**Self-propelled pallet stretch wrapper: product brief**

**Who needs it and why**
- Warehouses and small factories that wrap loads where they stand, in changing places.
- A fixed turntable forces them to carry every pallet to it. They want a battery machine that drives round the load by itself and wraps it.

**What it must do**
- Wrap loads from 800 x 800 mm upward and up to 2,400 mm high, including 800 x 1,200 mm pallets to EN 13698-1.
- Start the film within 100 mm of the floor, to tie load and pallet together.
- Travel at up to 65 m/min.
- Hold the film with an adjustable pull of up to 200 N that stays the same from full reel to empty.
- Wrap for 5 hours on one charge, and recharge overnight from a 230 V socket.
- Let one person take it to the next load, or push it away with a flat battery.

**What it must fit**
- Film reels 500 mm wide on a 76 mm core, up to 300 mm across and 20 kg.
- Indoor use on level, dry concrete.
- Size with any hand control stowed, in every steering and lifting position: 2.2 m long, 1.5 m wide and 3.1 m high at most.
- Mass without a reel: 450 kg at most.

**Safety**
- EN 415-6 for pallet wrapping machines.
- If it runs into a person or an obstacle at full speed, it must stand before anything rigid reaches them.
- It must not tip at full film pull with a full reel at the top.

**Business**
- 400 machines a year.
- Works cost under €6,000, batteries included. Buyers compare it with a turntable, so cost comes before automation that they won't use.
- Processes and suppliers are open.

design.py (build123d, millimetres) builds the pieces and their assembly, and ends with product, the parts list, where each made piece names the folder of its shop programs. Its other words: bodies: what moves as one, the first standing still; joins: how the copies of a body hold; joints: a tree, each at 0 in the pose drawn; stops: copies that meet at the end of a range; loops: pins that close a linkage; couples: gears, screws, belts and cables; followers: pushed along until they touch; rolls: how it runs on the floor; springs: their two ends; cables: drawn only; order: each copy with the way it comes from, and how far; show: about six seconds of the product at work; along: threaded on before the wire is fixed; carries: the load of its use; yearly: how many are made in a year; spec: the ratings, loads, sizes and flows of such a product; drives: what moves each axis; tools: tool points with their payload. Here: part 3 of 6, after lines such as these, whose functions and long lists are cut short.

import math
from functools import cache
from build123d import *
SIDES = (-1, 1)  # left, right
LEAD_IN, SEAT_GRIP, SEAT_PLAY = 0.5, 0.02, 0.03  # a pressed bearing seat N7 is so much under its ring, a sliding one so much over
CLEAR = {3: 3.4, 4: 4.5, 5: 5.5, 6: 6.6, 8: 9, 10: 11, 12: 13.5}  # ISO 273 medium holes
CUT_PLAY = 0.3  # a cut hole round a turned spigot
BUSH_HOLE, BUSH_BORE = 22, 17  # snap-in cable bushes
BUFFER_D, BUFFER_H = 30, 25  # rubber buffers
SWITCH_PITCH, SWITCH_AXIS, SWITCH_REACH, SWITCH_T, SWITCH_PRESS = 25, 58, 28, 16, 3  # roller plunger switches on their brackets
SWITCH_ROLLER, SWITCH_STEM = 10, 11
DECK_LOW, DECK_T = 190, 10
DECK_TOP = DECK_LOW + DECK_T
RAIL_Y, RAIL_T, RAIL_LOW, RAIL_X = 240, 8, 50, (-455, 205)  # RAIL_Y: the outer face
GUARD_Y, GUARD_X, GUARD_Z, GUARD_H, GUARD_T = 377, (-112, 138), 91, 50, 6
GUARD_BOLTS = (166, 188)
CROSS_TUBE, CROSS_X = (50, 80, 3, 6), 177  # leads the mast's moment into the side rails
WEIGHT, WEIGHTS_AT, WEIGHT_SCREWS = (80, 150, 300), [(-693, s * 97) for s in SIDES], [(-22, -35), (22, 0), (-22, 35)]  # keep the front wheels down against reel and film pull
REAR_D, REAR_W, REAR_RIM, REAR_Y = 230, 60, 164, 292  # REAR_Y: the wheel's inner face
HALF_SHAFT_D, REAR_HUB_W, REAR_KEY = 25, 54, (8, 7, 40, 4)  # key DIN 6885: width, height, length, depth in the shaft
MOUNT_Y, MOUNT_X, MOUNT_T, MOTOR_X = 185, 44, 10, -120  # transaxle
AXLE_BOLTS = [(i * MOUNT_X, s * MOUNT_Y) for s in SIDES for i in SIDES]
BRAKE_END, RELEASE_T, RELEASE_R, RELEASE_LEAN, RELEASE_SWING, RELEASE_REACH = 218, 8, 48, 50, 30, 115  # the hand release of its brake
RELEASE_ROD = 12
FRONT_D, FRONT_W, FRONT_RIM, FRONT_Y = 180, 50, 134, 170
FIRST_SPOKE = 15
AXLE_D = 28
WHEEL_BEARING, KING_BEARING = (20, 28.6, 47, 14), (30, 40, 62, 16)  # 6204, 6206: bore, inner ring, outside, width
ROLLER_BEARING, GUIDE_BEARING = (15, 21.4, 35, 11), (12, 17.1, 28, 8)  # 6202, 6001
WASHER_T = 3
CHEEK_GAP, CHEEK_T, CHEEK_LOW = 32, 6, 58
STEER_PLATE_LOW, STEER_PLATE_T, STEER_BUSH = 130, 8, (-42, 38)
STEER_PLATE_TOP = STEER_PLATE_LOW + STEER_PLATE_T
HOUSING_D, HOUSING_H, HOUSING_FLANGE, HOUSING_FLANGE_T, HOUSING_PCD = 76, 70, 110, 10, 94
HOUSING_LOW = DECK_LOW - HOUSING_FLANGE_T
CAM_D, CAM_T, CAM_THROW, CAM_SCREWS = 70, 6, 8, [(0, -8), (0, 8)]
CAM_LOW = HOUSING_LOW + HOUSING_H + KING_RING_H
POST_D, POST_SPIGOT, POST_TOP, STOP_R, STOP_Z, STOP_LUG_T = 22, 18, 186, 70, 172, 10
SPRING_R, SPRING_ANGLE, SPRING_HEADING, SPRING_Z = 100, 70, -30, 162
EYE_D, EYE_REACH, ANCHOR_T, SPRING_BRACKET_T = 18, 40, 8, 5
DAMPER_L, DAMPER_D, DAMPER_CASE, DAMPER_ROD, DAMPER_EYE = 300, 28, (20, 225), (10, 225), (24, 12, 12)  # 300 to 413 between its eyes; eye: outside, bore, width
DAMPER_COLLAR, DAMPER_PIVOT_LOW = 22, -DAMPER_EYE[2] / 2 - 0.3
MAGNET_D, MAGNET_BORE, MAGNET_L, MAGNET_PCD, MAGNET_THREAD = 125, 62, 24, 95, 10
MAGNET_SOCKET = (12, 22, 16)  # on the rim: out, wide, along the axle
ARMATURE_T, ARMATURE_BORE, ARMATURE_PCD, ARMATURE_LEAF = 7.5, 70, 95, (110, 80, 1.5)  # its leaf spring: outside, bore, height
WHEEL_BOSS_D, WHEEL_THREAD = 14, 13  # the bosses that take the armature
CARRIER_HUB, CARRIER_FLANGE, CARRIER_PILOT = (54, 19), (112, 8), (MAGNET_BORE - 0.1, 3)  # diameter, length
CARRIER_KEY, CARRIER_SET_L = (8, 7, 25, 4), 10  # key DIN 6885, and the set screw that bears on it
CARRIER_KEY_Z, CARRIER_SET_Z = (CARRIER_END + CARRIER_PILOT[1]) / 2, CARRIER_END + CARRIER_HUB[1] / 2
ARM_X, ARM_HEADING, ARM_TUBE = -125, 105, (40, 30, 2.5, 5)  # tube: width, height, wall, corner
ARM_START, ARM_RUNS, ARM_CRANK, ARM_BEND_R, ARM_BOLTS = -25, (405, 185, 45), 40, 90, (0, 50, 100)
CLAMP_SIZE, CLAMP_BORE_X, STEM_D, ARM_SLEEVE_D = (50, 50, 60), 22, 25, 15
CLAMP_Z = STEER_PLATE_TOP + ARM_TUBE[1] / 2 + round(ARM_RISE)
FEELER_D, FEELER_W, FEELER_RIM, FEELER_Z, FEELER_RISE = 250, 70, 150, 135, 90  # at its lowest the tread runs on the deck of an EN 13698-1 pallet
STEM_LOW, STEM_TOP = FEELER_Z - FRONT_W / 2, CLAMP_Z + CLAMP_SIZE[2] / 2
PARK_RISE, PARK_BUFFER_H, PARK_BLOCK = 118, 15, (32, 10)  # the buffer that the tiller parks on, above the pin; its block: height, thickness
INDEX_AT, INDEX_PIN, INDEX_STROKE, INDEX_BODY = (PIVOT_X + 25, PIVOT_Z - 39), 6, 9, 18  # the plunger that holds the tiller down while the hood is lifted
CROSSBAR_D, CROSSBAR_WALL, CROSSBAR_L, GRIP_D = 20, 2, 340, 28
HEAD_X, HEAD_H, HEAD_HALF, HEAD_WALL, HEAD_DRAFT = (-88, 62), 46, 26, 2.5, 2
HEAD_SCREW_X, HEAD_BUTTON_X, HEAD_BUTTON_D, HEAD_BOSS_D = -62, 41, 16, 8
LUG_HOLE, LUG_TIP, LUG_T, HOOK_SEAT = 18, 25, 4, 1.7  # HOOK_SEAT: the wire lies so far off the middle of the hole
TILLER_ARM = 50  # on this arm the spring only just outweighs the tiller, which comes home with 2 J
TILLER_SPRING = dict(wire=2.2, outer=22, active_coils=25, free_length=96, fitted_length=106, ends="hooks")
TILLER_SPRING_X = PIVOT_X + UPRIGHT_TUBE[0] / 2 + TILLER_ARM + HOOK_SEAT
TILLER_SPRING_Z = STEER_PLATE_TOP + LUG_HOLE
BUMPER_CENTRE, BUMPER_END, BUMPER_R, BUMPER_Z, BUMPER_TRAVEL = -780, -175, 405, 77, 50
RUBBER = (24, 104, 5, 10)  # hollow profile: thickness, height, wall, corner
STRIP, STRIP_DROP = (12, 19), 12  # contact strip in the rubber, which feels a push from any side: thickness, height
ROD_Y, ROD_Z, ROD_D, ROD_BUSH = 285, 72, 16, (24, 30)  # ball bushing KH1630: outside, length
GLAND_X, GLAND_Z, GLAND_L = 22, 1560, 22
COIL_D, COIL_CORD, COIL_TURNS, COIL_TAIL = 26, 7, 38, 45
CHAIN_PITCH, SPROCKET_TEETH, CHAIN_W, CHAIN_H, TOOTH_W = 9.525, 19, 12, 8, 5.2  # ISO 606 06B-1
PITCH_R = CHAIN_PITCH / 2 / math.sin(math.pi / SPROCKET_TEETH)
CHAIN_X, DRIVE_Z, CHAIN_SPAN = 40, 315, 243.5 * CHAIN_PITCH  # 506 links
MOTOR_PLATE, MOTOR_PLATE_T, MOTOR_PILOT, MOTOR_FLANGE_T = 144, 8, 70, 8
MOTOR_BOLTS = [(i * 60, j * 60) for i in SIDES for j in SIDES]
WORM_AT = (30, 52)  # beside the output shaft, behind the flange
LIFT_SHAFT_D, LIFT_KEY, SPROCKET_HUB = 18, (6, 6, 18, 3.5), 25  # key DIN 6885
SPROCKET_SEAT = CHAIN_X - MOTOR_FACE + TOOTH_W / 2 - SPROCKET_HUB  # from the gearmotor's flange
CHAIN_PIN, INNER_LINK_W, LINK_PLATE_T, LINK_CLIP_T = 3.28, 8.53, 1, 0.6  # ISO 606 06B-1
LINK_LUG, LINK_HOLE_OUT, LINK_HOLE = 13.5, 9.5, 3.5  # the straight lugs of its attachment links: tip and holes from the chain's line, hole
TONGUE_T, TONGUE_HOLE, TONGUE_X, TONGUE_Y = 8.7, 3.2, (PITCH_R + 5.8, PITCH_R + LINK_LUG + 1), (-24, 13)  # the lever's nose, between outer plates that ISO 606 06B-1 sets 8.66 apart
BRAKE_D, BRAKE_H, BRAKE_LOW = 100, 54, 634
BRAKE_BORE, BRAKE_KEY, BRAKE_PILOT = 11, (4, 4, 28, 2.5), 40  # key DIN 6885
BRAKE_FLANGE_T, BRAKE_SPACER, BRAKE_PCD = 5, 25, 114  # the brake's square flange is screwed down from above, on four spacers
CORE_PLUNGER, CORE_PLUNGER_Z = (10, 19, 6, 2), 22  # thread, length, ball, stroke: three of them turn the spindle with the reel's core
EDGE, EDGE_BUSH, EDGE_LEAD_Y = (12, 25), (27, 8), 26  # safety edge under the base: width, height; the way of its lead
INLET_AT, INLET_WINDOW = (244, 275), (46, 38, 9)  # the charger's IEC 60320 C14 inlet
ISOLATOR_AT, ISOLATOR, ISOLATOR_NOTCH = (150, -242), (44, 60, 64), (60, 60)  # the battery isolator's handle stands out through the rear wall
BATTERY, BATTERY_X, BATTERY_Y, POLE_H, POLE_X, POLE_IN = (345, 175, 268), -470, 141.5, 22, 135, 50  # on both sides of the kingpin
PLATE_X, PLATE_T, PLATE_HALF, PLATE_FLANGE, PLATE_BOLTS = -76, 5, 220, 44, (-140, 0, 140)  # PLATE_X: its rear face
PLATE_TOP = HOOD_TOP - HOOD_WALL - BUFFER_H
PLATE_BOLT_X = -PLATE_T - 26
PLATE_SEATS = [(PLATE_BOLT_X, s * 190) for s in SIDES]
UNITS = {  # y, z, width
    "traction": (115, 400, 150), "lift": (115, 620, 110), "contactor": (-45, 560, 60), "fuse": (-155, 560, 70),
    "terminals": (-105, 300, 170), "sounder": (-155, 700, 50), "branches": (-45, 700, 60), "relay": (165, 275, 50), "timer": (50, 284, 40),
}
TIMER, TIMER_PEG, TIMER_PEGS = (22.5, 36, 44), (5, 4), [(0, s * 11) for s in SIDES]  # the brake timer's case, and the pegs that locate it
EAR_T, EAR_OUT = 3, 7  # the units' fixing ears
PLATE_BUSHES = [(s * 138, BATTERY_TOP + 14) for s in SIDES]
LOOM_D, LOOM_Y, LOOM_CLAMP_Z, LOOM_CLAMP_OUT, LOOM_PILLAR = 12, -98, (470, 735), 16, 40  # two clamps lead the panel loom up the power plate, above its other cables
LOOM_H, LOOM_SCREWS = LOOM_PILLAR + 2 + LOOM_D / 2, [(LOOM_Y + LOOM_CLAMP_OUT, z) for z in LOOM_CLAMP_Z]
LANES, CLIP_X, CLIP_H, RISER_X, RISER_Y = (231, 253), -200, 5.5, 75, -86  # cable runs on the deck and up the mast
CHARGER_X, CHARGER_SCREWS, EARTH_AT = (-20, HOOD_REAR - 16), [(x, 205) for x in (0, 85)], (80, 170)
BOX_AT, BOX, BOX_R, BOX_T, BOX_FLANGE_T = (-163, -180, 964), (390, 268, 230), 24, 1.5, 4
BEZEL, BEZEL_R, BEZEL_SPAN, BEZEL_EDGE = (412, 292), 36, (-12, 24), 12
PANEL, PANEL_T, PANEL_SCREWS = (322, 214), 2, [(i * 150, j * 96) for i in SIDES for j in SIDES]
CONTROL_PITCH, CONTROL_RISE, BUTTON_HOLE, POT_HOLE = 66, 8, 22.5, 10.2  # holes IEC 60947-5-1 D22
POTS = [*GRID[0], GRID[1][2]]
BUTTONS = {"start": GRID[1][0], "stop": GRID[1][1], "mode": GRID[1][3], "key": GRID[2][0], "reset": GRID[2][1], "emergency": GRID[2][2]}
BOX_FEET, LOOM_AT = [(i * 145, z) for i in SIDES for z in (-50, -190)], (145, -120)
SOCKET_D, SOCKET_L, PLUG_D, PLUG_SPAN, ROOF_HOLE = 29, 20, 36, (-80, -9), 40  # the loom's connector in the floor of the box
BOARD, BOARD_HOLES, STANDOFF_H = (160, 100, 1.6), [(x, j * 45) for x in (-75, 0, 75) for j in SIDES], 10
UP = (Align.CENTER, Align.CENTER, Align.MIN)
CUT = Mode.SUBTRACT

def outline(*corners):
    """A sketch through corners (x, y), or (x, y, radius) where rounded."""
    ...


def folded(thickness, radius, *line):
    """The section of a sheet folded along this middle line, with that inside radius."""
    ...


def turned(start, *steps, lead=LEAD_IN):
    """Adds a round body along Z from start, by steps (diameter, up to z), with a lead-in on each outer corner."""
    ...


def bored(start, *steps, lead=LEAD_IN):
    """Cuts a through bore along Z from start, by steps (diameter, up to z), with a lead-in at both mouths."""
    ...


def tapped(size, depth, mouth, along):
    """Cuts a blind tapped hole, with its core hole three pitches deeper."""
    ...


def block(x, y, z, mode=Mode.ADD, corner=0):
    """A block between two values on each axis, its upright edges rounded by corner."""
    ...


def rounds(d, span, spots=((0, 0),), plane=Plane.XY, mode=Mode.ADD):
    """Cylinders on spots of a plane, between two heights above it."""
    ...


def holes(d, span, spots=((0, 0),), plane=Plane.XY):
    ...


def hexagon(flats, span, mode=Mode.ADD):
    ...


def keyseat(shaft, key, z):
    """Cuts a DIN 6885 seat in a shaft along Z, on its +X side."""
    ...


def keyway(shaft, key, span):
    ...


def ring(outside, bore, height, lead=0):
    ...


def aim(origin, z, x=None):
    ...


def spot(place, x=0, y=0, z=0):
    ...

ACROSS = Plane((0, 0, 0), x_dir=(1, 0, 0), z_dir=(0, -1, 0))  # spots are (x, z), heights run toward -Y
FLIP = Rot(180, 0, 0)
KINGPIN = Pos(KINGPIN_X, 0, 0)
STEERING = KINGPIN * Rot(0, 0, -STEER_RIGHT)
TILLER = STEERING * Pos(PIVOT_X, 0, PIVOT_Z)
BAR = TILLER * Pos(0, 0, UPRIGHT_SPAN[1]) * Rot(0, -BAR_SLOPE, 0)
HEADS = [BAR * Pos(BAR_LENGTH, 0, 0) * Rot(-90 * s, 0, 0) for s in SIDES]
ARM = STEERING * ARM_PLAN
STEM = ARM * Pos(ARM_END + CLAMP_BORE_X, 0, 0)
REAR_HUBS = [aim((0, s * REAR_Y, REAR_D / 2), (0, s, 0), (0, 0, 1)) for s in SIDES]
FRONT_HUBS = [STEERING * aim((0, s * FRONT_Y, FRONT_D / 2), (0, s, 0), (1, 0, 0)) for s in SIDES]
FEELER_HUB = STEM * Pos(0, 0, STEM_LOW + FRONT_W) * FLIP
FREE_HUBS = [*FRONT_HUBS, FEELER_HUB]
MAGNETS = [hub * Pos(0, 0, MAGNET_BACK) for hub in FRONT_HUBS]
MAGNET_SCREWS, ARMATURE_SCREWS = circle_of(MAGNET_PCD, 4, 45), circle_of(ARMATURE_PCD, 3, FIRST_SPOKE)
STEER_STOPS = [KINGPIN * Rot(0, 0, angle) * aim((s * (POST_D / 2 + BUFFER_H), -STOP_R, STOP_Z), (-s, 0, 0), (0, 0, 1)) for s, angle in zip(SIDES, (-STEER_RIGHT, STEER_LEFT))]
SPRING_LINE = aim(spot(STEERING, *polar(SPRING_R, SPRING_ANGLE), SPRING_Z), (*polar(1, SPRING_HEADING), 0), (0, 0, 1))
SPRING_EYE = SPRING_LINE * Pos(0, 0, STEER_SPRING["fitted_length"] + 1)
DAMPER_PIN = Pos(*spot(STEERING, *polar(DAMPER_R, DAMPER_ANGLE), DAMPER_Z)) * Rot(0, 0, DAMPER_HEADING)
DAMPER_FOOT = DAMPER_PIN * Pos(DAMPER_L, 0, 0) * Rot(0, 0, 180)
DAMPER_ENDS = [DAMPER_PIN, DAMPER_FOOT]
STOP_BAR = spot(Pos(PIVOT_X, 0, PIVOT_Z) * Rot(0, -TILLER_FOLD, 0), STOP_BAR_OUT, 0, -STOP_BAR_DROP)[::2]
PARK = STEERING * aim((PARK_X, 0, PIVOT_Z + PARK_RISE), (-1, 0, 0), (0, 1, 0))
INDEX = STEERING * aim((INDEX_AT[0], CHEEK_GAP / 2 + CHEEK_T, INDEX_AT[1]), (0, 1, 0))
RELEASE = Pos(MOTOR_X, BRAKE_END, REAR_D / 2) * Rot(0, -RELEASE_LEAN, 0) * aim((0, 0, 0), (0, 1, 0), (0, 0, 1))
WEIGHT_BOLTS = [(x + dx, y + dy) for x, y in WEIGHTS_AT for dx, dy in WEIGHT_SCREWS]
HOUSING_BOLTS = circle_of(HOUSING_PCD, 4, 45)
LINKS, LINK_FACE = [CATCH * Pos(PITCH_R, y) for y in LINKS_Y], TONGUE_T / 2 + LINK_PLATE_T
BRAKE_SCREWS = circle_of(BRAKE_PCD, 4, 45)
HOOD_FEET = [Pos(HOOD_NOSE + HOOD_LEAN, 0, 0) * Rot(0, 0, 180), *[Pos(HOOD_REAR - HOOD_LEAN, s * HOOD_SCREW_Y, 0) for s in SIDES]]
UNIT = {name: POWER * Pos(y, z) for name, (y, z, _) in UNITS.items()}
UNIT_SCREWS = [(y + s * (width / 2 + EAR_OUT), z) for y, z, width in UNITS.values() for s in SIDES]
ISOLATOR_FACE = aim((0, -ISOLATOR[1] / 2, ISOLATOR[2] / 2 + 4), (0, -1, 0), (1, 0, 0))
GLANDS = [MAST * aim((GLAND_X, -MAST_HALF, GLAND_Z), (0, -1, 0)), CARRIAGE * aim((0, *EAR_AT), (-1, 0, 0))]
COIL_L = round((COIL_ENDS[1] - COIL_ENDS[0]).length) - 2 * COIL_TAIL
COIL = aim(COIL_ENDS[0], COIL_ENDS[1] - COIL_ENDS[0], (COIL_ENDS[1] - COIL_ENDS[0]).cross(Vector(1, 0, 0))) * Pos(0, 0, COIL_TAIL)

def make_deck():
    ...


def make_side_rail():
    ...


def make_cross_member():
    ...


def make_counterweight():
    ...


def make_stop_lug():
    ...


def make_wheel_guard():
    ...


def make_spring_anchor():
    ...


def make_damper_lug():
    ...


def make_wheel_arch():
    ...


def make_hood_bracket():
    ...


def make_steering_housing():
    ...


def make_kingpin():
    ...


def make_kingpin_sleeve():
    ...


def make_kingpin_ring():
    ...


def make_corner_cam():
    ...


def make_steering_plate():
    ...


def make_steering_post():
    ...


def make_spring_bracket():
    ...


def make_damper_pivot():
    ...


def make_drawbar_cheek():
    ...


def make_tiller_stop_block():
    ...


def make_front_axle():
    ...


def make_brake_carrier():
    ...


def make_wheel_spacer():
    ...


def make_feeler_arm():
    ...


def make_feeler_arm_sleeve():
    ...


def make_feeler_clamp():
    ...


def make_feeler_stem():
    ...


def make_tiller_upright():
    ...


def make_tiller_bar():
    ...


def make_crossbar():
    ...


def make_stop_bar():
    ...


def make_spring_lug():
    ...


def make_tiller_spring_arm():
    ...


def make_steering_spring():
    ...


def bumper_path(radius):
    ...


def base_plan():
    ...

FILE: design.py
@cache
def make_power_plate():
    t, low, high = PLATE_T, DECK_TOP + PLATE_T / 2, PLATE_TOP - PLATE_T / 2
    with BuildPart() as part:  # cools the power stages, and props the hood under the control box
        extrude(ACROSS * folded(t, 7, (-t - PLATE_FLANGE, low), (-t / 2, low), (-t / 2, high), (-t - PLATE_FLANGE, high)), PLATE_HALF, both=True)
        holes(CLEAR[8], (DECK_TOP, DECK_TOP + t), [(PLATE_BOLT_X, y) for y in PLATE_BOLTS])
        holes(8, (PLATE_TOP - t, PLATE_TOP), PLATE_SEATS)
        holes(4, (0, -t), UNIT_SCREWS, Plane.YZ)
        holes(TIMER_PEG[0] + CUT_PLAY, (0, -t), [spot(UNIT["timer"], *at)[1:] for at in TIMER_PEGS], Plane.YZ)
        holes(CLEAR[6], (0, -t), LOOM_SCREWS, Plane.YZ)
        holes(BUSH_HOLE, (0, -t), PLATE_BUSHES, Plane.YZ)
    return part.part


# Control box


def box_outline(inset):
    with BuildSketch(mode=Mode.PRIVATE) as sketch:
        RectangleRounded(BOX[0] - 2 * inset, BOX[1] - 2 * inset, BOX_R - inset)
    return sketch.sketch


@cache
def make_box_shell():
    x, y, seam = (BOX[0] - BOX_T) / 2, (BOX[1] - BOX_T) / 2, 0.2
    floor = (y - BOX_T, y + BOX_T)
    with BuildPart() as part:  # one strip, welded along the middle of its floor
        extrude(folded(BOX_T, BOX_R - BOX_T, (seam, -y), (x, -y), (x, y), (-x, y), (-x, -y), (-seam, -y)), BOX[2], dir=(0, 0, -1))
        holes(8.7, floor, BOX_FEET, ACROSS)  # M6 clinch nuts
        holes(SOCKET_D + CUT_PLAY, floor, [LOOM_AT], ACROSS)
    return part.part


@cache
def make_box_back():
    with BuildPart() as part:
        extrude(box_outline(BOX_T + 0.2), BOX_T)
        holes(4.2, (0, BOX_T), BOARD_HOLES)  # M3 clinch standoffs
    return part.part


@cache
def make_box_flange():
    with BuildPart() as part:
        extrude(box_outline(BOX_T + 0.2), BOX_FLANGE_T)
        with BuildSketch():
            RectangleRounded(PANEL[0] - 40, PANEL[1] - 16, 12)
        extrude(amount=BOX_FLANGE_T, mode=CUT)
        holes(4, (0, BOX_FLANGE_T), PANEL_SCREWS)
    return part.part


def bezel_room():
    """Where the rim of the box lies in the panel frame."""
    with BuildPart() as part:
        loft([box_outline(-0.1), Pos(0, 0, BEZEL_SPAN[0]) * box_outline(-0.4)])
    return part.part


@cache
def make_panel_frame():
    low, high = BEZEL_SPAN
    with BuildPart() as part:
        with BuildSketch(Plane.XY.offset(low)):
            RectangleRounded(*BEZEL, BEZEL_R)
        extrude(amount=high - low, taper=3)
        fillet(part.edges().group_by(Axis.Z)[-1], BEZEL_EDGE)
        for z, flare in ((0, 1), (high, 9)):
            with BuildSketch(Plane.XY.offset(z)):
                RectangleRounded(PANEL[0] + 2 * flare, PANEL[1] + 2 * flare, 6 + flare)
        loft(mode=CUT)
        fillet(part.faces().sort_by(Axis.Z)[-1].inner_wires()[0].edges(), 5)
        add(bezel_room(), mode=CUT)
    return part.part


@cache
def make_panel():
    with BuildPart() as part:
        with BuildSketch():
            RectangleRounded(*PANEL, 6)
        extrude(amount=PANEL_T)
        holes(BUTTON_HOLE, (0, PANEL_T), BUTTONS.values())
        holes(POT_HOLE, (0, PANEL_T), POTS)
        holes(CLEAR[4], (0, PANEL_T), PANEL_SCREWS)
    return part.part


@cache
def make_control_board():
    with BuildPart() as part:
        Box(*BOARD, align=UP)
        holes(3.2, (0, BOARD[2]), BOARD_HOLES)
    return part.part


# Standard parts

CAP_HEAD = {3: (5.5, 2.5), 4: (7, 3), 5: (8.5, 4), 6: (10, 5), 8: (13, 6), 10: (16, 8), 12: (18, 10)}  # ISO 4762: head, socket
BUTTON_HEAD = {4: (7.6, 2.2, 2.5), 6: (10.5, 3.3, 4), 8: (14, 4.4, 5)}  # ISO 7380: head, height, socket
FLATS = {3: 5.5, 6: 10, 8: 13, 10: 16, 12: 18}  # ISO 272
LOCK_NUT = {3: (2.4, 4), 6: (5.2, 7), 8: (6.8, 9.2), 12: (10.8, 14.4)}  # nuts with a nylon insert: height of the hexagon, and in all


@cache
def make_cap_screw(size, length):
    head, socket = CAP_HEAD[size]
    with BuildPart() as part:
        turned(-length, (size, 0), (head, size), lead=size / 12)
        hexagon(socket, (size * 0.45, size), CUT)
    return part.part


@cache
def make_button_screw(size, length):
    head, height, socket = BUTTON_HEAD[size]
    with BuildPart() as part:
        revolve(Plane.XZ * outline((0, -length), (size / 2, -length), (size / 2, 0), (head / 2, 0), (head / 2, height, height * 0.85), (0, height)), Axis.Z)
        hexagon(socket, (height * 0.4, height), CUT)
    return part.part


@cache
def make_set_screw(size, length):
    with BuildPart() as part:
        turned(-length, (size, 0), lead=size / 10)
        hexagon(size / 2, (-size / 2, 0), CUT)
    return part.part


@cache
def make_hex_bolt(size, length):
    with BuildPart() as part:
        turned(-length, (size, 1))
        hexagon(FLATS[size], (0, {8: 5.3, 10: 6.4, 12: 7.5}[size]))
    return part.part


@cache
def make_nut(size, height, flats=None):
    with BuildPart() as part:
        hexagon(flats or FLATS[size], (0, height))
        holes(size, (0, height))
    return part.part


@cache
def make_lock_nut(size):
    body, height = LOCK_NUT[size]
    with BuildPart() as part:
        hexagon(FLATS[size], (0, body))
        rounds(FLATS[size] - 0.5, (0, height))
        holes(size, (0, height))
    return part.part


@cache
def make_washer(outside, bore, thickness):
    return ring(outside, bore, thickness)


@cache
def make_inner_ring(bearing):
    bore, race, _, width = bearing
    return ring(race, bore, width)


@cache
def make_outer_ring(bearing):
    _, race, outside, width = bearing
    return ring(outside, race + 0.1, width)


@cache
def make_key(key):
    width, height, length, _ = key
    with BuildPart() as part:
        with BuildSketch(Plane.YZ):
            SlotOverall(length, width, rotation=90)
        extrude(amount=height)
    return part.part


@cache
def make_e_clip():
    with BuildPart() as part:
        rounds(18.5, (0, 1.1))
        holes(9, (0, 1.1))
        block((0, 10), (-3.8, 3.8), (0, 1.1), CUT)
    return part.part

@cache
def make_flanged_bush(bore, outside, length, flange, flange_t):
    with BuildPart() as part:
        turned(-length, (outside, 0), (flange, flange_t), lead=0)
        holes(bore, (-length, flange_t))
    return part.part


@cache
def make_collar():
    with BuildPart() as part:
        turned(0, (34, 13))
        holes(ROD_D, (0, 13))
        block((0, 17), (-0.8, 0.8), (0, 13), CUT)
        rounds(5, (-4, 4), [(12.5, 6.5)], ACROSS)  # its screw, across the slit
        rounds(8.5, (8, 13), [(12.5, 6.5)], ACROSS)
    return part.part


@cache
def make_tie_rod():
    with BuildPart() as part:
        turned(-315, (8, 0))
    return part.part


@cache
def make_eye_bolt():
    with BuildPart() as part:
        rounds(EYE_D, (-4.5, 4.5), plane=Plane.YZ)
        rounds(8, (0, 70))
        holes(8, (-5, 5), plane=Plane.YZ)
    return part.part


@cache
def make_buffer(height=BUFFER_H):
    with BuildPart() as part:
        turned(-10, (8, 0), (BUFFER_D, height), lead=1)
    return part.part


def damper_eye(neck, reach):
    outside, bore, width = DAMPER_EYE
    rounds(outside, (-width / 2, width / 2))
    rounds(neck, (0, reach), plane=Plane.YZ)
    holes(bore, (-width, width))


@cache
def make_damper_case():
    with BuildPart() as part:
        damper_eye(DAMPER_ROD[0], DAMPER_CASE[0])
        rounds(DAMPER_D, DAMPER_CASE, plane=Plane.YZ)
        holes(DAMPER_ROD[0] + 0.1, (DAMPER_CASE[0] + 25, DAMPER_CASE[1]), plane=Plane.YZ)
    return part.part


@cache
def make_damper_rod():
    with BuildPart() as part:
        damper_eye(*DAMPER_ROD)
    return part.part


@cache
def make_core_plunger():
    size, length, ball, stroke = CORE_PLUNGER
    with BuildPart() as part:  # its sprung ball is drawn in one with it
        turned(-length, (size, 0))
        with Locations((0, 0, stroke - ball / 2)):
            Sphere(ball / 2)
    return part.part


@cache
def make_index_body():
    with BuildPart() as part:
        turned(-CHEEK_T, (12, INDEX_BODY))
        hexagon(14, (0, 5))
        holes(INDEX_PIN + 0.05, (-CHEEK_T, INDEX_BODY))
    return part.part


@cache
def make_index_pin():
    knob = INDEX_BODY + INDEX_STROKE
    with BuildPart() as part:
        turned(-CHEEK_T, (INDEX_PIN, knob), (23, knob + 14))
    return part.part


@cache
def make_gland(size, flats, length, cable):
    with BuildPart() as part:
        turned(-8, (size, 5.5), (flats + 1.7, length), lead=1)
        hexagon(flats, (0, 3.5))
        holes(cable, (-8, length))
    return part.part


@cache
def make_cable_clip():
    with BuildPart() as part:
        block((-9.5, 9.5), (-9.5, 9.5), (0, 1.2), corner=2)
        block((-3, 3), (-CLIP_H, CLIP_H), (0, 2 * CLIP_H))
        holes(8, (-3, 3), [(0, CLIP_H)], Plane.YZ)
    return part.part


@cache
def make_loom_clamp():
    loop = [(-LOOM_CLAMP_OUT, LOOM_H - LOOM_PILLAR)]
    with BuildPart() as part:
        block((-LOOM_CLAMP_OUT, 8), (-7.5, 7.5), (0, 1.6))
        rounds(LOOM_D + 4.4, (-9, 9), loop, ACROSS)
        holes(LOOM_D, (-9, 9), loop, ACROSS)
        holes(6.4, (0, 1.6))
    return part.part


@cache
def make_coiled_cable():
    with BuildPart() as part:
        with BuildLine() as path:
            Helix(COIL_L / COIL_TURNS, COIL_L, (COIL_D - COIL_CORD) / 2)
        with BuildSketch(Plane(path.wire() @ 0, z_dir=path.wire() % 0)):
            Circle(COIL_CORD / 2)
        sweep(is_frenet=True)
        for end, gland in enumerate(GLANDS):  # straight tails, into the glands
            corners = [path.wire() @ end, *[Vector(spot(COIL.inverse() * gland, z=z)) for z in (GLAND_L + COIL_CORD, GLAND_L - 12)]]
            for a, b in zip(corners, corners[1:]):
                with Locations(a):
                    Sphere(COIL_CORD / 2 + 0.3)
                rounds(COIL_CORD, (0, (b - a).length), plane=Plane(a, z_dir=b - a))
    return part.part


# Wheels


def tyre(outside, rim, span, shoulder):
    with BuildPart() as part:
        revolve(Plane.XZ * outline((rim / 2, span[0]), (outside / 2, span[0], shoulder), (outside / 2, span[1], shoulder), (rim / 2, span[1])), Axis.Z)
    return part.part


def pockets(rim, hub, count, spoke):
    """The sketch of the pockets between a wheel's spokes."""
    with BuildSketch(mode=Mode.PRIVATE) as sketch:
        Circle(rim / 2)
        Circle(hub / 2, mode=CUT)
        with PolarLocations(rim / 4, count, start_angle=FIRST_SPOKE):
            Rectangle(rim / 2 + 2, spoke, mode=CUT)
        fillet(sketch.vertices(), 3)
    return sketch.sketch


def wheel_bore():
    _, _, outside, width = WHEEL_BEARING
    bored(0, (outside - SEAT_GRIP, width), (outside - 6, FRONT_W - width), (outside - SEAT_GRIP, FRONT_W))


@cache
def make_rear_wheel():
    with BuildPart() as part:
        rounds(REAR_RIM, (0, REAR_W))
        holes(REAR_RIM - 16, (REAR_HUB_W, REAR_W))
        for z in (0, REAR_HUB_W):
            extrude(Pos(0, 0, z) * pockets(REAR_RIM - 16, 50, 5, 8), 22, both=True, mode=CUT)
        bored(0, (HALF_SHAFT_D, REAR_HUB_W))
        keyway(HALF_SHAFT_D, REAR_KEY, (0, REAR_W))
    return part.part


@cache
def make_rear_tyre():
    return tyre(REAR_D, REAR_RIM, (0, REAR_W), 12)


@cache
def make_front_wheel():
    with BuildPart() as part:
        rounds(FRONT_RIM, (0, FRONT_W))
        for z, inward in ((0, 6), (FRONT_W, -6)):  # the spokes lie below rim and hub, on a closed web
            extrude(Pos(0, 0, z) * pockets(FRONT_RIM - 14, 58, 6, 17), 20, both=True, mode=CUT)
            revolve(Plane.XZ * outline((28, z), (FRONT_RIM / 2 - 5, z), (FRONT_RIM / 2 - 9, z + inward), (31, z + inward)), Axis.Z, mode=CUT)
        rounds(WHEEL_BOSS_D, (0, FRONT_W / 2), ARMATURE_SCREWS)
        for x, y in ARMATURE_SCREWS:
            tapped(6, WHEEL_THREAD, (x, y, 0), (0, 0, 1))
        wheel_bore()
    return part.part


@cache
def make_front_tyre():
    return tyre(FRONT_D, FRONT_RIM, (0, FRONT_W), 12)


@cache
def make_feeler_wheel():
    rim, middle, half = FEELER_RIM / 2, FRONT_W / 2, FEELER_W / 2
    with BuildPart() as part:
        dish = [(28, middle), (28, 1.5), (rim - 14, 1.5), (rim - 1.5, 16), (rim - 1.5, half), (rim, half)]
        revolve(Plane.XZ * outline((0, 0), *[(r, middle - z) for r, z in dish], *[(r, middle + z) for r, z in dish[::-1]], (0, FRONT_W)), Axis.Z)
        wheel_bore()
    return part.part


@cache
def make_feeler_tyre():
    return tyre(FEELER_D, FEELER_RIM, ((FRONT_W - FEELER_W) / 2, (FRONT_W + FEELER_W) / 2), 22)


@cache
def make_grip():
    end = CROSSBAR_L / 2
    with BuildPart() as part:
        turned(HEAD_HALF + 14, (GRIP_D + 6, HEAD_HALF + 19), (GRIP_D, end + 5))
        fillet(part.edges().group_by(Axis.Z)[-1], 0.5)
        holes(CROSSBAR_D - 0.5, (0, end))  # stretched over the crossbar
    return part.part


# Drives


@cache
def make_transaxle():
    end, top = REAR_Y - 8, DECK_LOW - REAR_D / 2
    with BuildPart() as part:
        with BuildSketch(ACROSS):  # the case round the reduction and the differential
            Circle(70)
            with Locations((MOTOR_X, 0)):
                Circle(56)
            Polygon((-8, 69), (MOTOR_X - 6, 55), (MOTOR_X - 6, -55), (-8, -69), align=None)
        extrude(amount=42, both=True)
        rounds(84, (-70, 70), plane=ACROSS)
        rounds(50, (-end, end), plane=ACROSS)
        rounds(102, (-42, -180), [(MOTOR_X, 0)], ACROSS)  # motor
        rounds(84, (-180, -BRAKE_END), [(MOTOR_X, 0)], ACROSS)  # spring-applied brake
        rounds(12, (-BRAKE_END, -BRAKE_END - RELEASE_T - 0.2), [(MOTOR_X, 0)], ACROSS)  # the pivot of its release lever
        rounds(18, (-BRAKE_END - RELEASE_T - 0.2, -BRAKE_END - RELEASE_T - 2), [(MOTOR_X, 0)], ACROSS)
        block((MOTOR_X + 35, MOTOR_X + 80), (88, 132), (14, 50), corner=4)  # terminal box
        for s in SIDES:
            block((-22, 22), (s * MOUNT_Y - 16, s * MOUNT_Y + 16), (0, top))
            block((-MOUNT_X - 14, MOUNT_X + 14), (s * MOUNT_Y - 18, s * MOUNT_Y + 18), (top - MOUNT_T, top), corner=8)
        for s in SIDES:
            holes(HALF_SHAFT_D + 0.2, (s * 30, s * end), plane=ACROSS)
        holes(CLEAR[10], (top - MOUNT_T, top), AXLE_BOLTS)
    return part.part


@cache
def make_release_lever():
    span = (0.1, RELEASE_T + 0.1)
    with BuildPart() as part:
        block((-12, RELEASE_R + 10), (-11, 11), span, corner=9)
        holes(12.1, span)
        holes(8, span, [(RELEASE_R, 0)])
    return part.part


@cache
def make_release_handle():
    with BuildPart() as part:
        turned(-RELEASE_T, (8, 0), (RELEASE_ROD, RELEASE_REACH))
        with Locations((0, 0, RELEASE_REACH)):
            Sphere(12.5)
    return part.part


@cache
def make_half_shaft():
    end = REAR_HUB_W - 1
    with BuildPart() as part:
        turned(30.2 - REAR_Y, (HALF_SHAFT_D, -7.8), (34, 0), (HALF_SHAFT_D - 0.02, end))
        keyseat(HALF_SHAFT_D, REAR_KEY, REAR_HUB_W / 2)
        tapped(10, 20, (0, 0, end), (0, 0, -1))
    return part.part


@cache
def make_lift_gearmotor():
    upward = Plane((0, 0, 0), x_dir=(1, 0, 0), z_dir=(0, 1, 0))
    with BuildPart() as part:
        block((-MOTOR_PLATE / 2, MOTOR_PLATE / 2), (-MOTOR_PLATE / 2, MOTOR_PLATE / 2), (-MOTOR_FLANGE_T, 0), corner=10)
        rounds(MOTOR_PILOT, (0, 4))
        rounds(100, (-88, -MOTOR_FLANGE_T))
        rounds(40, (-46, 74), [WORM_AT], upward)
        rounds(82, (74, 230), [WORM_AT], upward)  # motor
        holes(CLEAR[8], (-MOTOR_FLANGE_T, 0), MOTOR_BOLTS)
        holes(24.1, (-70, 4))
    return part.part


@cache
def make_lift_shaft():
    end = SPROCKET_SEAT + SPROCKET_HUB - 1
    with BuildPart() as part:
        turned(-69.8, (24, SPROCKET_SEAT), (LIFT_SHAFT_D - 0.02, end))
        keyseat(LIFT_SHAFT_D, LIFT_KEY, SPROCKET_SEAT + SPROCKET_HUB / 2)
        tapped(8, 16, (0, 0, end), (0, 0, -1))
    return part.part


def sprocket_teeth():
    with BuildSketch(mode=Mode.PRIVATE) as sketch:
        Circle(PITCH_R + 2)
        with PolarLocations(PITCH_R + 0.4, SPROCKET_TEETH):
            Circle(3.6, mode=CUT)
    return sketch.sketch


@cache
def make_drive_sprocket():
    span = (TOOTH_W / 2 - SPROCKET_HUB, TOOTH_W / 2)
    with BuildPart() as part:
        extrude(sprocket_teeth(), TOOTH_W / 2, both=True)
        rounds(2 * PITCH_R - CHAIN_H - 0.1, span)
        holes(LIFT_SHAFT_D, span)
        keyway(LIFT_SHAFT_D, LIFT_KEY, span)
    return part.part


@cache
def make_top_sprocket():
    half = GUIDE_BEARING[3] / 2
    with BuildPart() as part:
        extrude(sprocket_teeth(), TOOTH_W / 2, both=True)
        rounds(2 * PITCH_R - CHAIN_H - 0.1, (-half - 2, half + 2))
        bored(-half - 2, (GUIDE_BEARING[2] - 4, -half), (GUIDE_BEARING[2] - SEAT_GRIP, half + 2))
    return part.part


@cache
def make_chain():
    with BuildPart() as part:  # its links and pins are drawn as one band as wide as the inner links, grooved where the teeth run
        with BuildSketch():
            with Locations((0, CHAIN_SPAN / 2)):
                SlotCenterToCenter(CHAIN_SPAN, 2 * PITCH_R + CHAIN_H, rotation=90)
                SlotCenterToCenter(CHAIN_SPAN, 2 * PITCH_R - CHAIN_H, rotation=90, mode=CUT)
        extrude(amount=INNER_LINK_W / 2, both=True)
        holes(2 * PITCH_R + 4.2, [s * (TOOTH_W + 0.5) / 2 for s in SIDES], [(0, 0), (0, CHAIN_SPAN)])
    return part.part


def link_side(side, pin_out):
    """Adds one lugged plate of an attachment link, with the ends of its two pins."""
    span, half = (side * TONGUE_T / 2, side * LINK_FACE), CHAIN_H / 2
    block((-half, LINK_LUG), (-half, CHAIN_PITCH + half), span, corner=3)
    holes(LINK_HOLE, span, [(LINK_HOLE_OUT, y) for y in (0, CHAIN_PITCH)])
    rounds(CHAIN_PIN, (span[0], span[1] + side * pin_out), [(0, 0), (0, CHAIN_PITCH)])


@cache
def make_chain_link():
    with BuildPart() as part:  # the plate into which both pins are riveted; between the plates they lie in the chain's band
        link_side(-1, 0.8)
    return part.part


@cache
def make_link_cover():
    with BuildPart() as part:  # the loose plate, in one with the spring clip that locks it on the pins
        link_side(1, 2)
        block((-3.2, 3.2), (-3.2, CHAIN_PITCH + 3.2), (LINK_FACE, LINK_FACE + LINK_CLIP_T), corner=3)
    return part.part


@cache
def make_film_brake():
    with BuildPart() as part:
        turned(-3, (BRAKE_PILOT - 0.1, 0), (BRAKE_D - 6, 8), (BRAKE_D, 36), (BRAKE_D - 8, 40), (BRAKE_D, BRAKE_H), lead=1)
        block((-BRAKE_D / 2, BRAKE_D / 2), (-BRAKE_D / 2, BRAKE_D / 2), (0, BRAKE_FLANGE_T), corner=12)
        holes(24.1, (-0.1, BRAKE_H - 4))
        holes(20, (0, BRAKE_H))  # open above: the keyway is seen and turned to the key
        holes(16, (-3, 0))
        holes(CLEAR[5], (0, BRAKE_FLANGE_T), BRAKE_SCREWS)
    return part.part


@cache
def make_brake_rotor():
    span = (0, BRAKE_H - 4.2)
    with BuildPart() as part:
        rounds(24, span)
        bored(span[0], (BRAKE_BORE, span[1]), lead=1)
        keyway(BRAKE_BORE, BRAKE_KEY, span)
    return part.part


@cache
def make_brake_magnet():
    out, wide, along = MAGNET_SOCKET
    with BuildPart() as part:
        turned(0, (MAGNET_D, MAGNET_L))
        block((-MAGNET_D / 2 - out, 0), (-wide / 2, wide / 2), [(MAGNET_L + s * along) / 2 for s in SIDES], corner=2)
        bored(0, (MAGNET_BORE, MAGNET_L))
        for x, y in MAGNET_SCREWS:
            tapped(6, MAGNET_THREAD, (x, y, 0), (0, 0, 1))
    return part.part


@cache
def make_brake_armature():
    outside, bore, leaf = ARMATURE_LEAF
    with BuildPart() as part:  # the plate, in one with the riveted leaf spring that draws it back; the screws clamp only the spring
        turned(-ARMATURE_T, (MAGNET_D, -leaf), (outside, 0))
        bored(-ARMATURE_T, (ARMATURE_BORE, -leaf), (bore, 0))
        holes(12, (-ARMATURE_T, -leaf), ARMATURE_SCREWS)
        holes(CLEAR[6], (-leaf, 0), ARMATURE_SCREWS)
    return part.part


# Electrical units


def cased(width, height, depth):
    """Adds a unit's case, on a base with two fixing ears."""
    block((-width / 2, width / 2), (-height / 2, height / 2), (0, depth), corner=4)
    block((-width / 2 - 2 * EAR_OUT, width / 2 + 2 * EAR_OUT), (-8, 8), (0, EAR_T), corner=4)
    holes(CLEAR[4], (0, EAR_T), [(s * (width / 2 + EAR_OUT), 0) for s in SIDES])


@cache
def make_battery():
    length, width, height = BATTERY
    with BuildPart() as part:
        block((-length / 2, length / 2), (-width / 2, width / 2), (0, height), corner=8)
        chamfer(part.edges().group_by(Axis.Z)[0], 3)
        rounds(18, (height, height + POLE_H), [(s * POLE_X, POLE_IN) for s in SIDES])  # plus lies at +X
    return part.part


@cache
def make_traction_controller():
    with BuildPart() as part:
        cased(UNITS["traction"][2], 90, 45)
        for s in SIDES:  # keyed plugs: supply above, motor and logic below
            block((-65, 65), (s * 45, s * 55), (12, 36))
    return part.part


@cache
def make_lift_controller():
    with BuildPart() as part:
        cased(UNITS["lift"][2], 70, 40)
        block((-48, 48), (-45, -35), (12, 36))  # plug-in terminals
    return part.part


@cache
def make_contactor():
    with BuildPart() as part:
        cased(UNITS["contactor"][2], 70, 50)
        rounds(10, (-35, -50), [(s * 16, 24) for s in SIDES], ACROSS)  # main studs
    return part.part


@cache
def make_fuse_holder():
    with BuildPart() as part:
        cased(UNITS["fuse"][2], 40, 36)
    return part.part


@cache
def make_branch_fuse_block():
    with BuildPart() as part:
        cased(UNITS["branches"][2], 40, 36)
    return part.part


@cache
def make_edge_relay():
    with BuildPart() as part:
        cased(UNITS["relay"][2], 44, 40)
    return part.part


@cache
def make_brake_timer():
    (width, height, depth), (peg, reach) = TIMER, TIMER_PEG
    with BuildPart() as part:
        cased(UNITS["timer"][2], height, EAR_T)
        block((-width / 2, width / 2), (-height / 2, height / 2), (0, depth), corner=2)
        rounds(peg, (-reach, 0), TIMER_PEGS)
        chamfer(part.edges().group_by(Axis.Z)[0], LEAD_IN)
    return part.part


@cache
def make_isolator():
    with BuildPart() as part:
        cased(*ISOLATOR)
        holes(16.1, (-12, 0), plane=Plane(ISOLATOR_FACE))
    return part.part


@cache
def make_isolator_handle():
    with BuildPart() as part:
        turned(-11.9, (16, 0.1), (26, 16))
        block((-5, 5), (-22, 22), (16, 34), corner=4)
    return part.part


@cache
def make_contact_strip():
    middle = BUMPER_R - RUBBER[0] + RUBBER[2] + STRIP[0] / 2
    with BuildPart() as part:
        with BuildSketch(Plane.YZ.offset(BUMPER_END - BUMPER_CENTRE)):
            with Locations((-middle, -STRIP_DROP)):
                Rectangle(*STRIP)
        sweep(path=bumper_path(middle))
    return part.part


@cache
def make_safety_edge():
    width, height = EDGE
    with BuildPart() as part:
        with BuildSketch():
            add(base_plan())
            offset(amount=-width, mode=CUT)
        extrude(amount=height)
    return part.part


@cache
def make_loom_socket():
    with BuildPart() as part:
        turned(-SOCKET_L, (SOCKET_D, 0), (PLUG_D, 3), (24, 15))
    return part.part


@cache
def make_loom_plug():
    low, high = PLUG_SPAN
    with BuildPart() as part:
        turned(low, (22, low + 20), (PLUG_D - 6, high - 20), (PLUG_D, high), lead=1)
        holes(SOCKET_D, (-SOCKET_L, high))
    return part.part


@cache
def make_terminal_strip():
    with BuildPart() as part:
        cased(UNITS["terminals"][2], 40, 40)
        with Locations((0, 0, 40)), GridLocations(10, 22, 16, 2):
            Box(6, 6, 6, mode=CUT)
    return part.part


@cache
def make_sounder():
    with BuildPart() as part:
        cased(UNITS["sounder"][2], 50, 30)
        holes(12, (26, 30))
    return part.part


@cache
def make_charger():
    (y, z), (front, rear) = (INLET_AT[0], INLET_AT[1] - DECK_TOP), CHARGER_X
    with BuildPart() as part:
        block((front, rear), (y - 30, y + 30), (0, 140), corner=5)
        block((front + 8, CHARGER_SCREWS[1][0] + 12), (CHARGER_SCREWS[0][1] - 8, y), (0, EAR_T), corner=4)
        holes(CLEAR[4], (0, EAR_T), CHARGER_SCREWS)
        block((rear - 16, rear), (y - 12, y + 12), (z - 8, z + 8), CUT)  # mains inlet
        with Locations(((front + rear) / 2, y, 140)), GridLocations(1, 10, 1, 5):
            Box(rear - front, 5, 16, mode=CUT)  # cooling fins
    return part.part


@cache
def make_limit_switch():
    with BuildPart() as part:
        block((-20, 20), (-SWITCH_T / 2, SWITCH_T / 2), (-62, -16), corner=2)
        rounds(SWITCH_STEM + 4, (-16, -10))
        holes(SWITCH_STEM + 0.1, (-24, -10))
        holes(CLEAR[4], (-SWITCH_T, SWITCH_T), [(s * SWITCH_PITCH / 2, -SWITCH_REACH) for s in SIDES], ACROSS)
    return part.part


@cache
def make_plunger():
    with BuildPart() as part:  # the roller turns on a pin in its fork, and is drawn in one with it
        rounds(SWITCH_STEM, (-19, -6))
        block((-4, 4), (-2.5, 2.5), (-6, -3))
        rounds(SWITCH_ROLLER, (-2, 2), [(0, -SWITCH_ROLLER / 2)], Plane.YZ)
    return part.part


@cache
def make_steering_sensor():
    with BuildPart() as part:
        rounds(12, (-62, 0))
        block((-18, 18), (-SWITCH_T / 2, SWITCH_T / 2), (-SWITCH_REACH - 8, -SWITCH_REACH + 8), corner=2)
        holes(CLEAR[4], (-SWITCH_T, SWITCH_T), [(s * SWITCH_PITCH / 2, -SWITCH_REACH) for s in SIDES], ACROSS)
    return part.part


@cache
def make_tiller_sensor():
    with BuildPart() as part:
        rounds(8, (-CHEEK_T - 2, 24))
        hexagon(13, (0, 4))
    return part.part


@cache
def make_photocell():
    with BuildPart() as part:
        cased(20, 50, 50)
        rounds(12, (-25, -27), [(0, 22), (0, 38)], ACROSS)  # lenses
    return part.part


@cache
def make_junction_box():
    with BuildPart() as part:
        cased(60, 45, 35)
    return part.part


# Panel controls: the panel's face is z = 0


@cache
def make_potentiometer():
    with BuildPart() as part:
        turned(-PANEL_T - 14, (24, -PANEL_T), (10, 7), lead=0.3)
        holes(6.1, (-8, 7))
    return part.part


@cache
def make_knob():
    with BuildPart() as part:
        revolve(Plane.XZ * outline((0, -7.8), (3, -7.8), (3, 7.2), (10, 7.2), (10, 1), (16, 1), (16, 4), (12, 7), (10.5, 20, 2), (0, 20)), Axis.Z)
        block((-0.6, 0.6), (2, 12), (19, 20), CUT)  # index line
    return part.part


@cache
def make_button_bezel():
    with BuildPart() as part:
        turned(-20, (22, 0), (30, 8), lead=1)
        holes(24.2, (2, 8))
        holes(12.1, (-20, 2))
    return part.part


@cache
def make_contact_block():
    with BuildPart() as part:  # with the ring nut that draws the bezel to the panel
        rounds(30, (-22, 0))
        block((-15, 15), (-19, 19), (-48, -22), corner=3)
        holes(22, (-22, 0))
    return part.part


@cache
def make_button_cap():
    with BuildPart() as part:
        turned(-12, (12, 6), (24, 12), lead=1)
    return part.part


@cache
def make_selector_knob():
    with BuildPart() as part:
        turned(-12, (12, 2.2), (24, 11))
        extrude(Pos(0, 0, 11) * Rot(0, 0, 35) * outline((-16, -4, 3), (20, -3, 2), (20, 3, 2), (-16, 4, 3)), 14)
    return part.part


@cache
def make_key_barrel():
    with BuildPart() as part:
        turned(-12, (12, 2.2), (24, 11))
        extrude(Plane.YZ * outline((-4, 11), (4, 11), (4, 16), (12, 20, 4), (12, 38, 7), (-12, 38, 7), (-12, 20, 4), (-4, 16)), 1.2, both=True)
        holes(5, (-2, 2), [(0, 32)], Plane.YZ)
    return part.part


@cache
def make_mushroom():
    with BuildPart() as part:
        revolve(Plane.XZ * outline((0, -12), (6, -12), (6, 6), (12, 6), (12, 18), (20, 20), (20, 32, 6), (0, 34)), Axis.Z)
    return part.part


@cache
def make_legend_plate():
    with BuildPart() as part:
        block((-26, 26), (-36, 24), (0, 1), corner=3)
        holes(30.4, (0, 1))
    return part.part


@cache
def make_tiller_button():
    with BuildPart() as part:
        turned(-18, (HEAD_BUTTON_D, 0), (22, 3), (17, 6))
    return part.part


if __name__ == "__main__":
    assembly = Compound(children=[
        Pos(0, 0, DECK_LOW) * make_deck(),  # Deck-1
        *[Pos(0, s * (RAIL_Y - RAIL_T / 2), 0) * ACROSS.location * make_side_rail() for s in SIDES],  # Side rail
        Pos(CROSS_X, 0, DECK_LOW - CROSS_TUBE[1] / 2) * ACROSS.location * make_cross_member(),  # Cross member-1
        *[at * Pos(0, 0, -STOP_LUG_T) * make_stop_lug() for at in STEER_STOPS],  # Stop lug
        *[Pos(x, y, DECK_TOP) * make_counterweight() for x, y in WEIGHTS_AT],  # Counterweight
        *[Pos(x, y, DECK_LOW) * FLIP * make_button_screw(8, 20) for x, y in WEIGHT_BOLTS],  # Counterweight screw
        SPRING_EYE * Pos(0, 0, EYE_REACH) * make_spring_anchor(),  # Spring anchor-1
        Pos(*spot(DAMPER_FOOT)[:2], STEER_PLATE_LOW) * make_damper_lug(),  # Damper lug-1
        *[Rot(0, 0, 90 - 90 * s) * make_wheel_arch() for s in SIDES],  # Wheel arch
        *[at * Pos(0, 0, DECK_TOP) * make_hood_bracket() for at in HOOD_FEET],  # Hood bracket
        *[Pos(0, 0, GUARD_Z) * Rot(90 - 90 * s, 0, 0) * make_wheel_guard() for s in SIDES],  # Wheel guard
        *[aim((x, s * (RAIL_Y + GUARD_T), GUARD_Z), (0, s, 0)) * make_cap_screw(8, 16) for s in SIDES for x in GUARD_BOLTS],  # Guard screw
        Pos(0, 0, REAR_D / 2) * make_transaxle(),  # Transaxle-1
        RELEASE * make_release_lever(),  # Brake release lever-1
        RELEASE * Pos(RELEASE_R, 0, RELEASE_T + 0.1) * make_release_handle(),  # Brake release handle-1
        *[Pos(x, y, DECK_LOW - MOUNT_T) * FLIP * make_hex_bolt(10, 20) for x, y in AXLE_BOLTS],  # Transaxle bolt
        *[at * make_half_shaft() for at in REAR_HUBS],  # Half shaft
        *[at * Pos(HALF_SHAFT_D / 2 - REAR_KEY[3], 0, REAR_HUB_W / 2) * make_key(REAR_KEY) for at in REAR_HUBS],  # Wheel key
        *[at * make_rear_wheel() for at in REAR_HUBS],  # Rear wheel
        *[at * make_rear_tyre() for at in REAR_HUBS],  # Rear tyre
        *[at * Pos(0, 0, REAR_HUB_W) * make_washer(40, 10.5, 4) for at in REAR_HUBS],  # Hub washer
        *[at * Pos(0, 0, REAR_HUB_W + 4) * make_hex_bolt(10, 20) for at in REAR_HUBS],  # Hub bolt, thread lock
        KINGPIN * Pos(0, 0, HOUSING_LOW) * make_steering_housing(),  # Steering housing-1
        *[KINGPIN * Pos(x, y, DECK_TOP) * make_cap_screw(8, 20) for x, y in HOUSING_BOLTS],  # Housing screw
        *[KINGPIN * Pos(0, 0, HOUSING_LOW + z) * make_outer_ring(KING_BEARING) for z in (0, HOUSING_H - KING_BEARING[3])],  # Kingpin bearing outer
        *[KINGPIN * Pos(0, 0, HOUSING_LOW + z) * make_inner_ring(KING_BEARING) for z in (0, HOUSING_H - KING_BEARING[3])],  # Kingpin bearing inner
        STEERING * Pos(0, 0, STEER_PLATE_TOP) * make_kingpin(),  # Kingpin-1
        KINGPIN * Pos(0, 0, HOUSING_LOW + KING_BEARING[3]) * make_kingpin_sleeve(),  # Kingpin sleeve-1
        KINGPIN * Pos(0, 0, HOUSING_LOW + HOUSING_H) * make_kingpin_ring(),  # Kingpin ring-1
        STEERING * Pos(0, 0, CAM_LOW) * make_corner_cam(),  # Corner cam-1
        *[STEERING * Pos(x, y, CAM_LOW + CAM_T) * make_cap_screw(6, 16) for x, y in CAM_SCREWS],  # Cam screw, thread lock
        STEERING * Pos(0, 0, STEER_PLATE_LOW) * make_steering_plate(),  # Steering plate-1
        STEERING * Pos(0, -STOP_R, STEER_PLATE_TOP) * make_steering_post(),  # Steering post-1
        Pos(*spot(SPRING_LINE, z=-HOOK_SEAT)) * Rot(0, 0, SPRING_HEADING) * make_spring_bracket(),  # Spring bracket-1
        *[STEERING * Pos(0, s * (CHEEK_GAP + CHEEK_T) / 2, 0) * ACROSS.location * make_drawbar_cheek() for s in SIDES],  # Drawbar cheek
        STEERING * Pos(0, 0, FRONT_D / 2) * ACROSS.location * make_front_axle(),  # Front axle-1
        STEERING * ACROSS.location * Pos(*STOP_BAR) * make_stop_bar(),  # Stop bar-1

        PARK * Pos(0, 0, -PARK_BLOCK[1]) * make_tiller_stop_block(),  # Tiller stop block-1
        PARK * make_buffer(PARK_BUFFER_H),  # Tiller buffer-1
        INDEX * make_index_body(),  # Indexing plunger-1
        INDEX * make_index_pin(),  # Indexing pin-1
        STEERING * aim((TILLER_SPRING_X + TILLER_SPRING["fitted_length"] + HOOK_SEAT + LUG_HOLE, 0, TILLER_SPRING_Z), (0, 1, 0), (-1, 0, 0)) * make_spring_lug(),  # Spring lug-1
        STEERING * aim((TILLER_SPRING_X - HOOK_SEAT - TILLER_ARM, 0, TILLER_SPRING_Z), (0, -1, 0), (1, 0, 0)) * make_tiller_spring_arm(),  # Tiller spring arm-1
        *[at * make_buffer() for at in STEER_STOPS],  # Steering stop
        SPRING_LINE * make_steering_spring(),  # Steering spring-1
        SPRING_EYE * make_eye_bolt(),  # Spring eye bolt-1
        *[SPRING_EYE * Pos(0, 0, EYE_REACH + z) * make_nut(8, 6.8) for z in (-6.8, ANCHOR_T)],  # Eye bolt nut
        DAMPER_FOOT * make_damper_case(),  # Steering damper-1
        DAMPER_PIN * make_damper_rod(),  # Damper rod-1
        *[at * make_damper_pivot() for at in DAMPER_ENDS],  # Damper pivot
        *[at * Pos(0, 0, DAMPER_PIVOT_LOW) * FLIP * make_washer(16, 8.4, WASHER_T) for at in DAMPER_ENDS],  # Damper washer
        *[at * Pos(0, 0, DAMPER_PIVOT_LOW - WASHER_T) * FLIP * make_cap_screw(8, 35) for at in DAMPER_ENDS],  # Damper screw, thread lock
        *[at * Pos(AXLE_D / 2 - CARRIER_KEY[3], 0, CARRIER_KEY_Z) * make_key(CARRIER_KEY) for at in MAGNETS],  # Carrier key
        *[at * make_brake_carrier() for at in MAGNETS],  # Brake carrier
        *[at * aim((AXLE_D / 2 + CARRIER_KEY[1] - CARRIER_KEY[3] + CARRIER_SET_L, 0, CARRIER_SET_Z), (1, 0, 0)) * make_set_screw(6, CARRIER_SET_L) for at in MAGNETS],  # Carrier set screw, thread lock
        *[at * make_brake_magnet() for at in MAGNETS],  # Front brake
        *[at * Pos(x, y, -CARRIER_FLANGE[1]) * FLIP * make_cap_screw(6, 16) for at in MAGNETS for x, y in MAGNET_SCREWS],  # Front brake screw, thread lock
        *[at * make_brake_armature() for at in FRONT_HUBS],  # Front brake armature
        *[at * Pos(x, y, -ARMATURE_LEAF[2]) * FLIP * make_button_screw(6, 12) for at in FRONT_HUBS for x, y in ARMATURE_SCREWS],  # Armature screw, thread lock
        *[at * make_front_wheel() for at in FRONT_HUBS],  # Front wheel
        *[at * make_front_tyre() for at in FRONT_HUBS],  # Front tyre
        FEELER_HUB * make_feeler_wheel(),  # Feeler wheel-1
        FEELER_HUB * make_feeler_tyre(),  # Feeler tyre-1
        *[at * Pos(0, 0, z) * make_outer_ring(WHEEL_BEARING) for at in FREE_HUBS for z in (0, FRONT_W - WHEEL_BEARING[3])],  # Wheel bearing outer
        *[at * Pos(0, 0, z) * make_inner_ring(WHEEL_BEARING) for at in FREE_HUBS for z in (0, FRONT_W - WHEEL_BEARING[3])],  # Wheel bearing inner
        *[at * Pos(0, 0, WHEEL_BEARING[3]) * make_wheel_spacer() for at in FREE_HUBS],  # Wheel spacer
        *[at * make_washer(AXLE_D, 8.4, WASHER_T) for at in (*[hub * Pos(0, 0, FRONT_W) for hub in FREE_HUBS], STEM * Pos(0, 0, STEM_TOP))],  # Axle washer
        *[at * Pos(0, 0, WASHER_T) * make_button_screw(8, 16) for at in (*[hub * Pos(0, 0, FRONT_W) for hub in FREE_HUBS], STEM * Pos(0, 0, STEM_TOP))],  # Axle screw, thread lock
        ARM * Pos(0, 0, STEER_PLATE_TOP + ARM_TUBE[1] / 2) * make_feeler_arm(),  # Feeler arm-1
        *[ARM * Pos(x, 0, STEER_PLATE_TOP) * make_feeler_arm_sleeve() for x in ARM_BOLTS],  # Feeler arm sleeve
        *[ARM * Pos(x, 0, STEER_PLATE_TOP + ARM_TUBE[1]) * make_cap_screw(8, 40) for x in ARM_BOLTS],  # Feeler arm screw
        STEM * Pos(0, 0, CLAMP_Z) * make_feeler_clamp(),  # Feeler clamp-1
        STEM * aim(((STEM_D - 0.2) / 2 + 25, 0, CLAMP_Z), (1, 0, 0)) * make_hex_bolt(10, 25),  # Feeler clamp screw-1
        STEM * aim((CLAMP_SIZE[0] - CLAMP_BORE_X, 0, CLAMP_Z), (1, 0, 0)) * make_nut(10, 5),  # Feeler lock nut-1
        STEM * Pos(0, 0, STEM_LOW) * make_feeler_stem(),  # Feeler stem-1
        TILLER * make_tiller_upright(),  # Tiller upright-1
        BAR * make_tiller_bar(),  # Tiller bar-1
        HEADS[0] * Pos(0, 0, -CROSSBAR_L / 2) * make_crossbar(),  # Crossbar-1
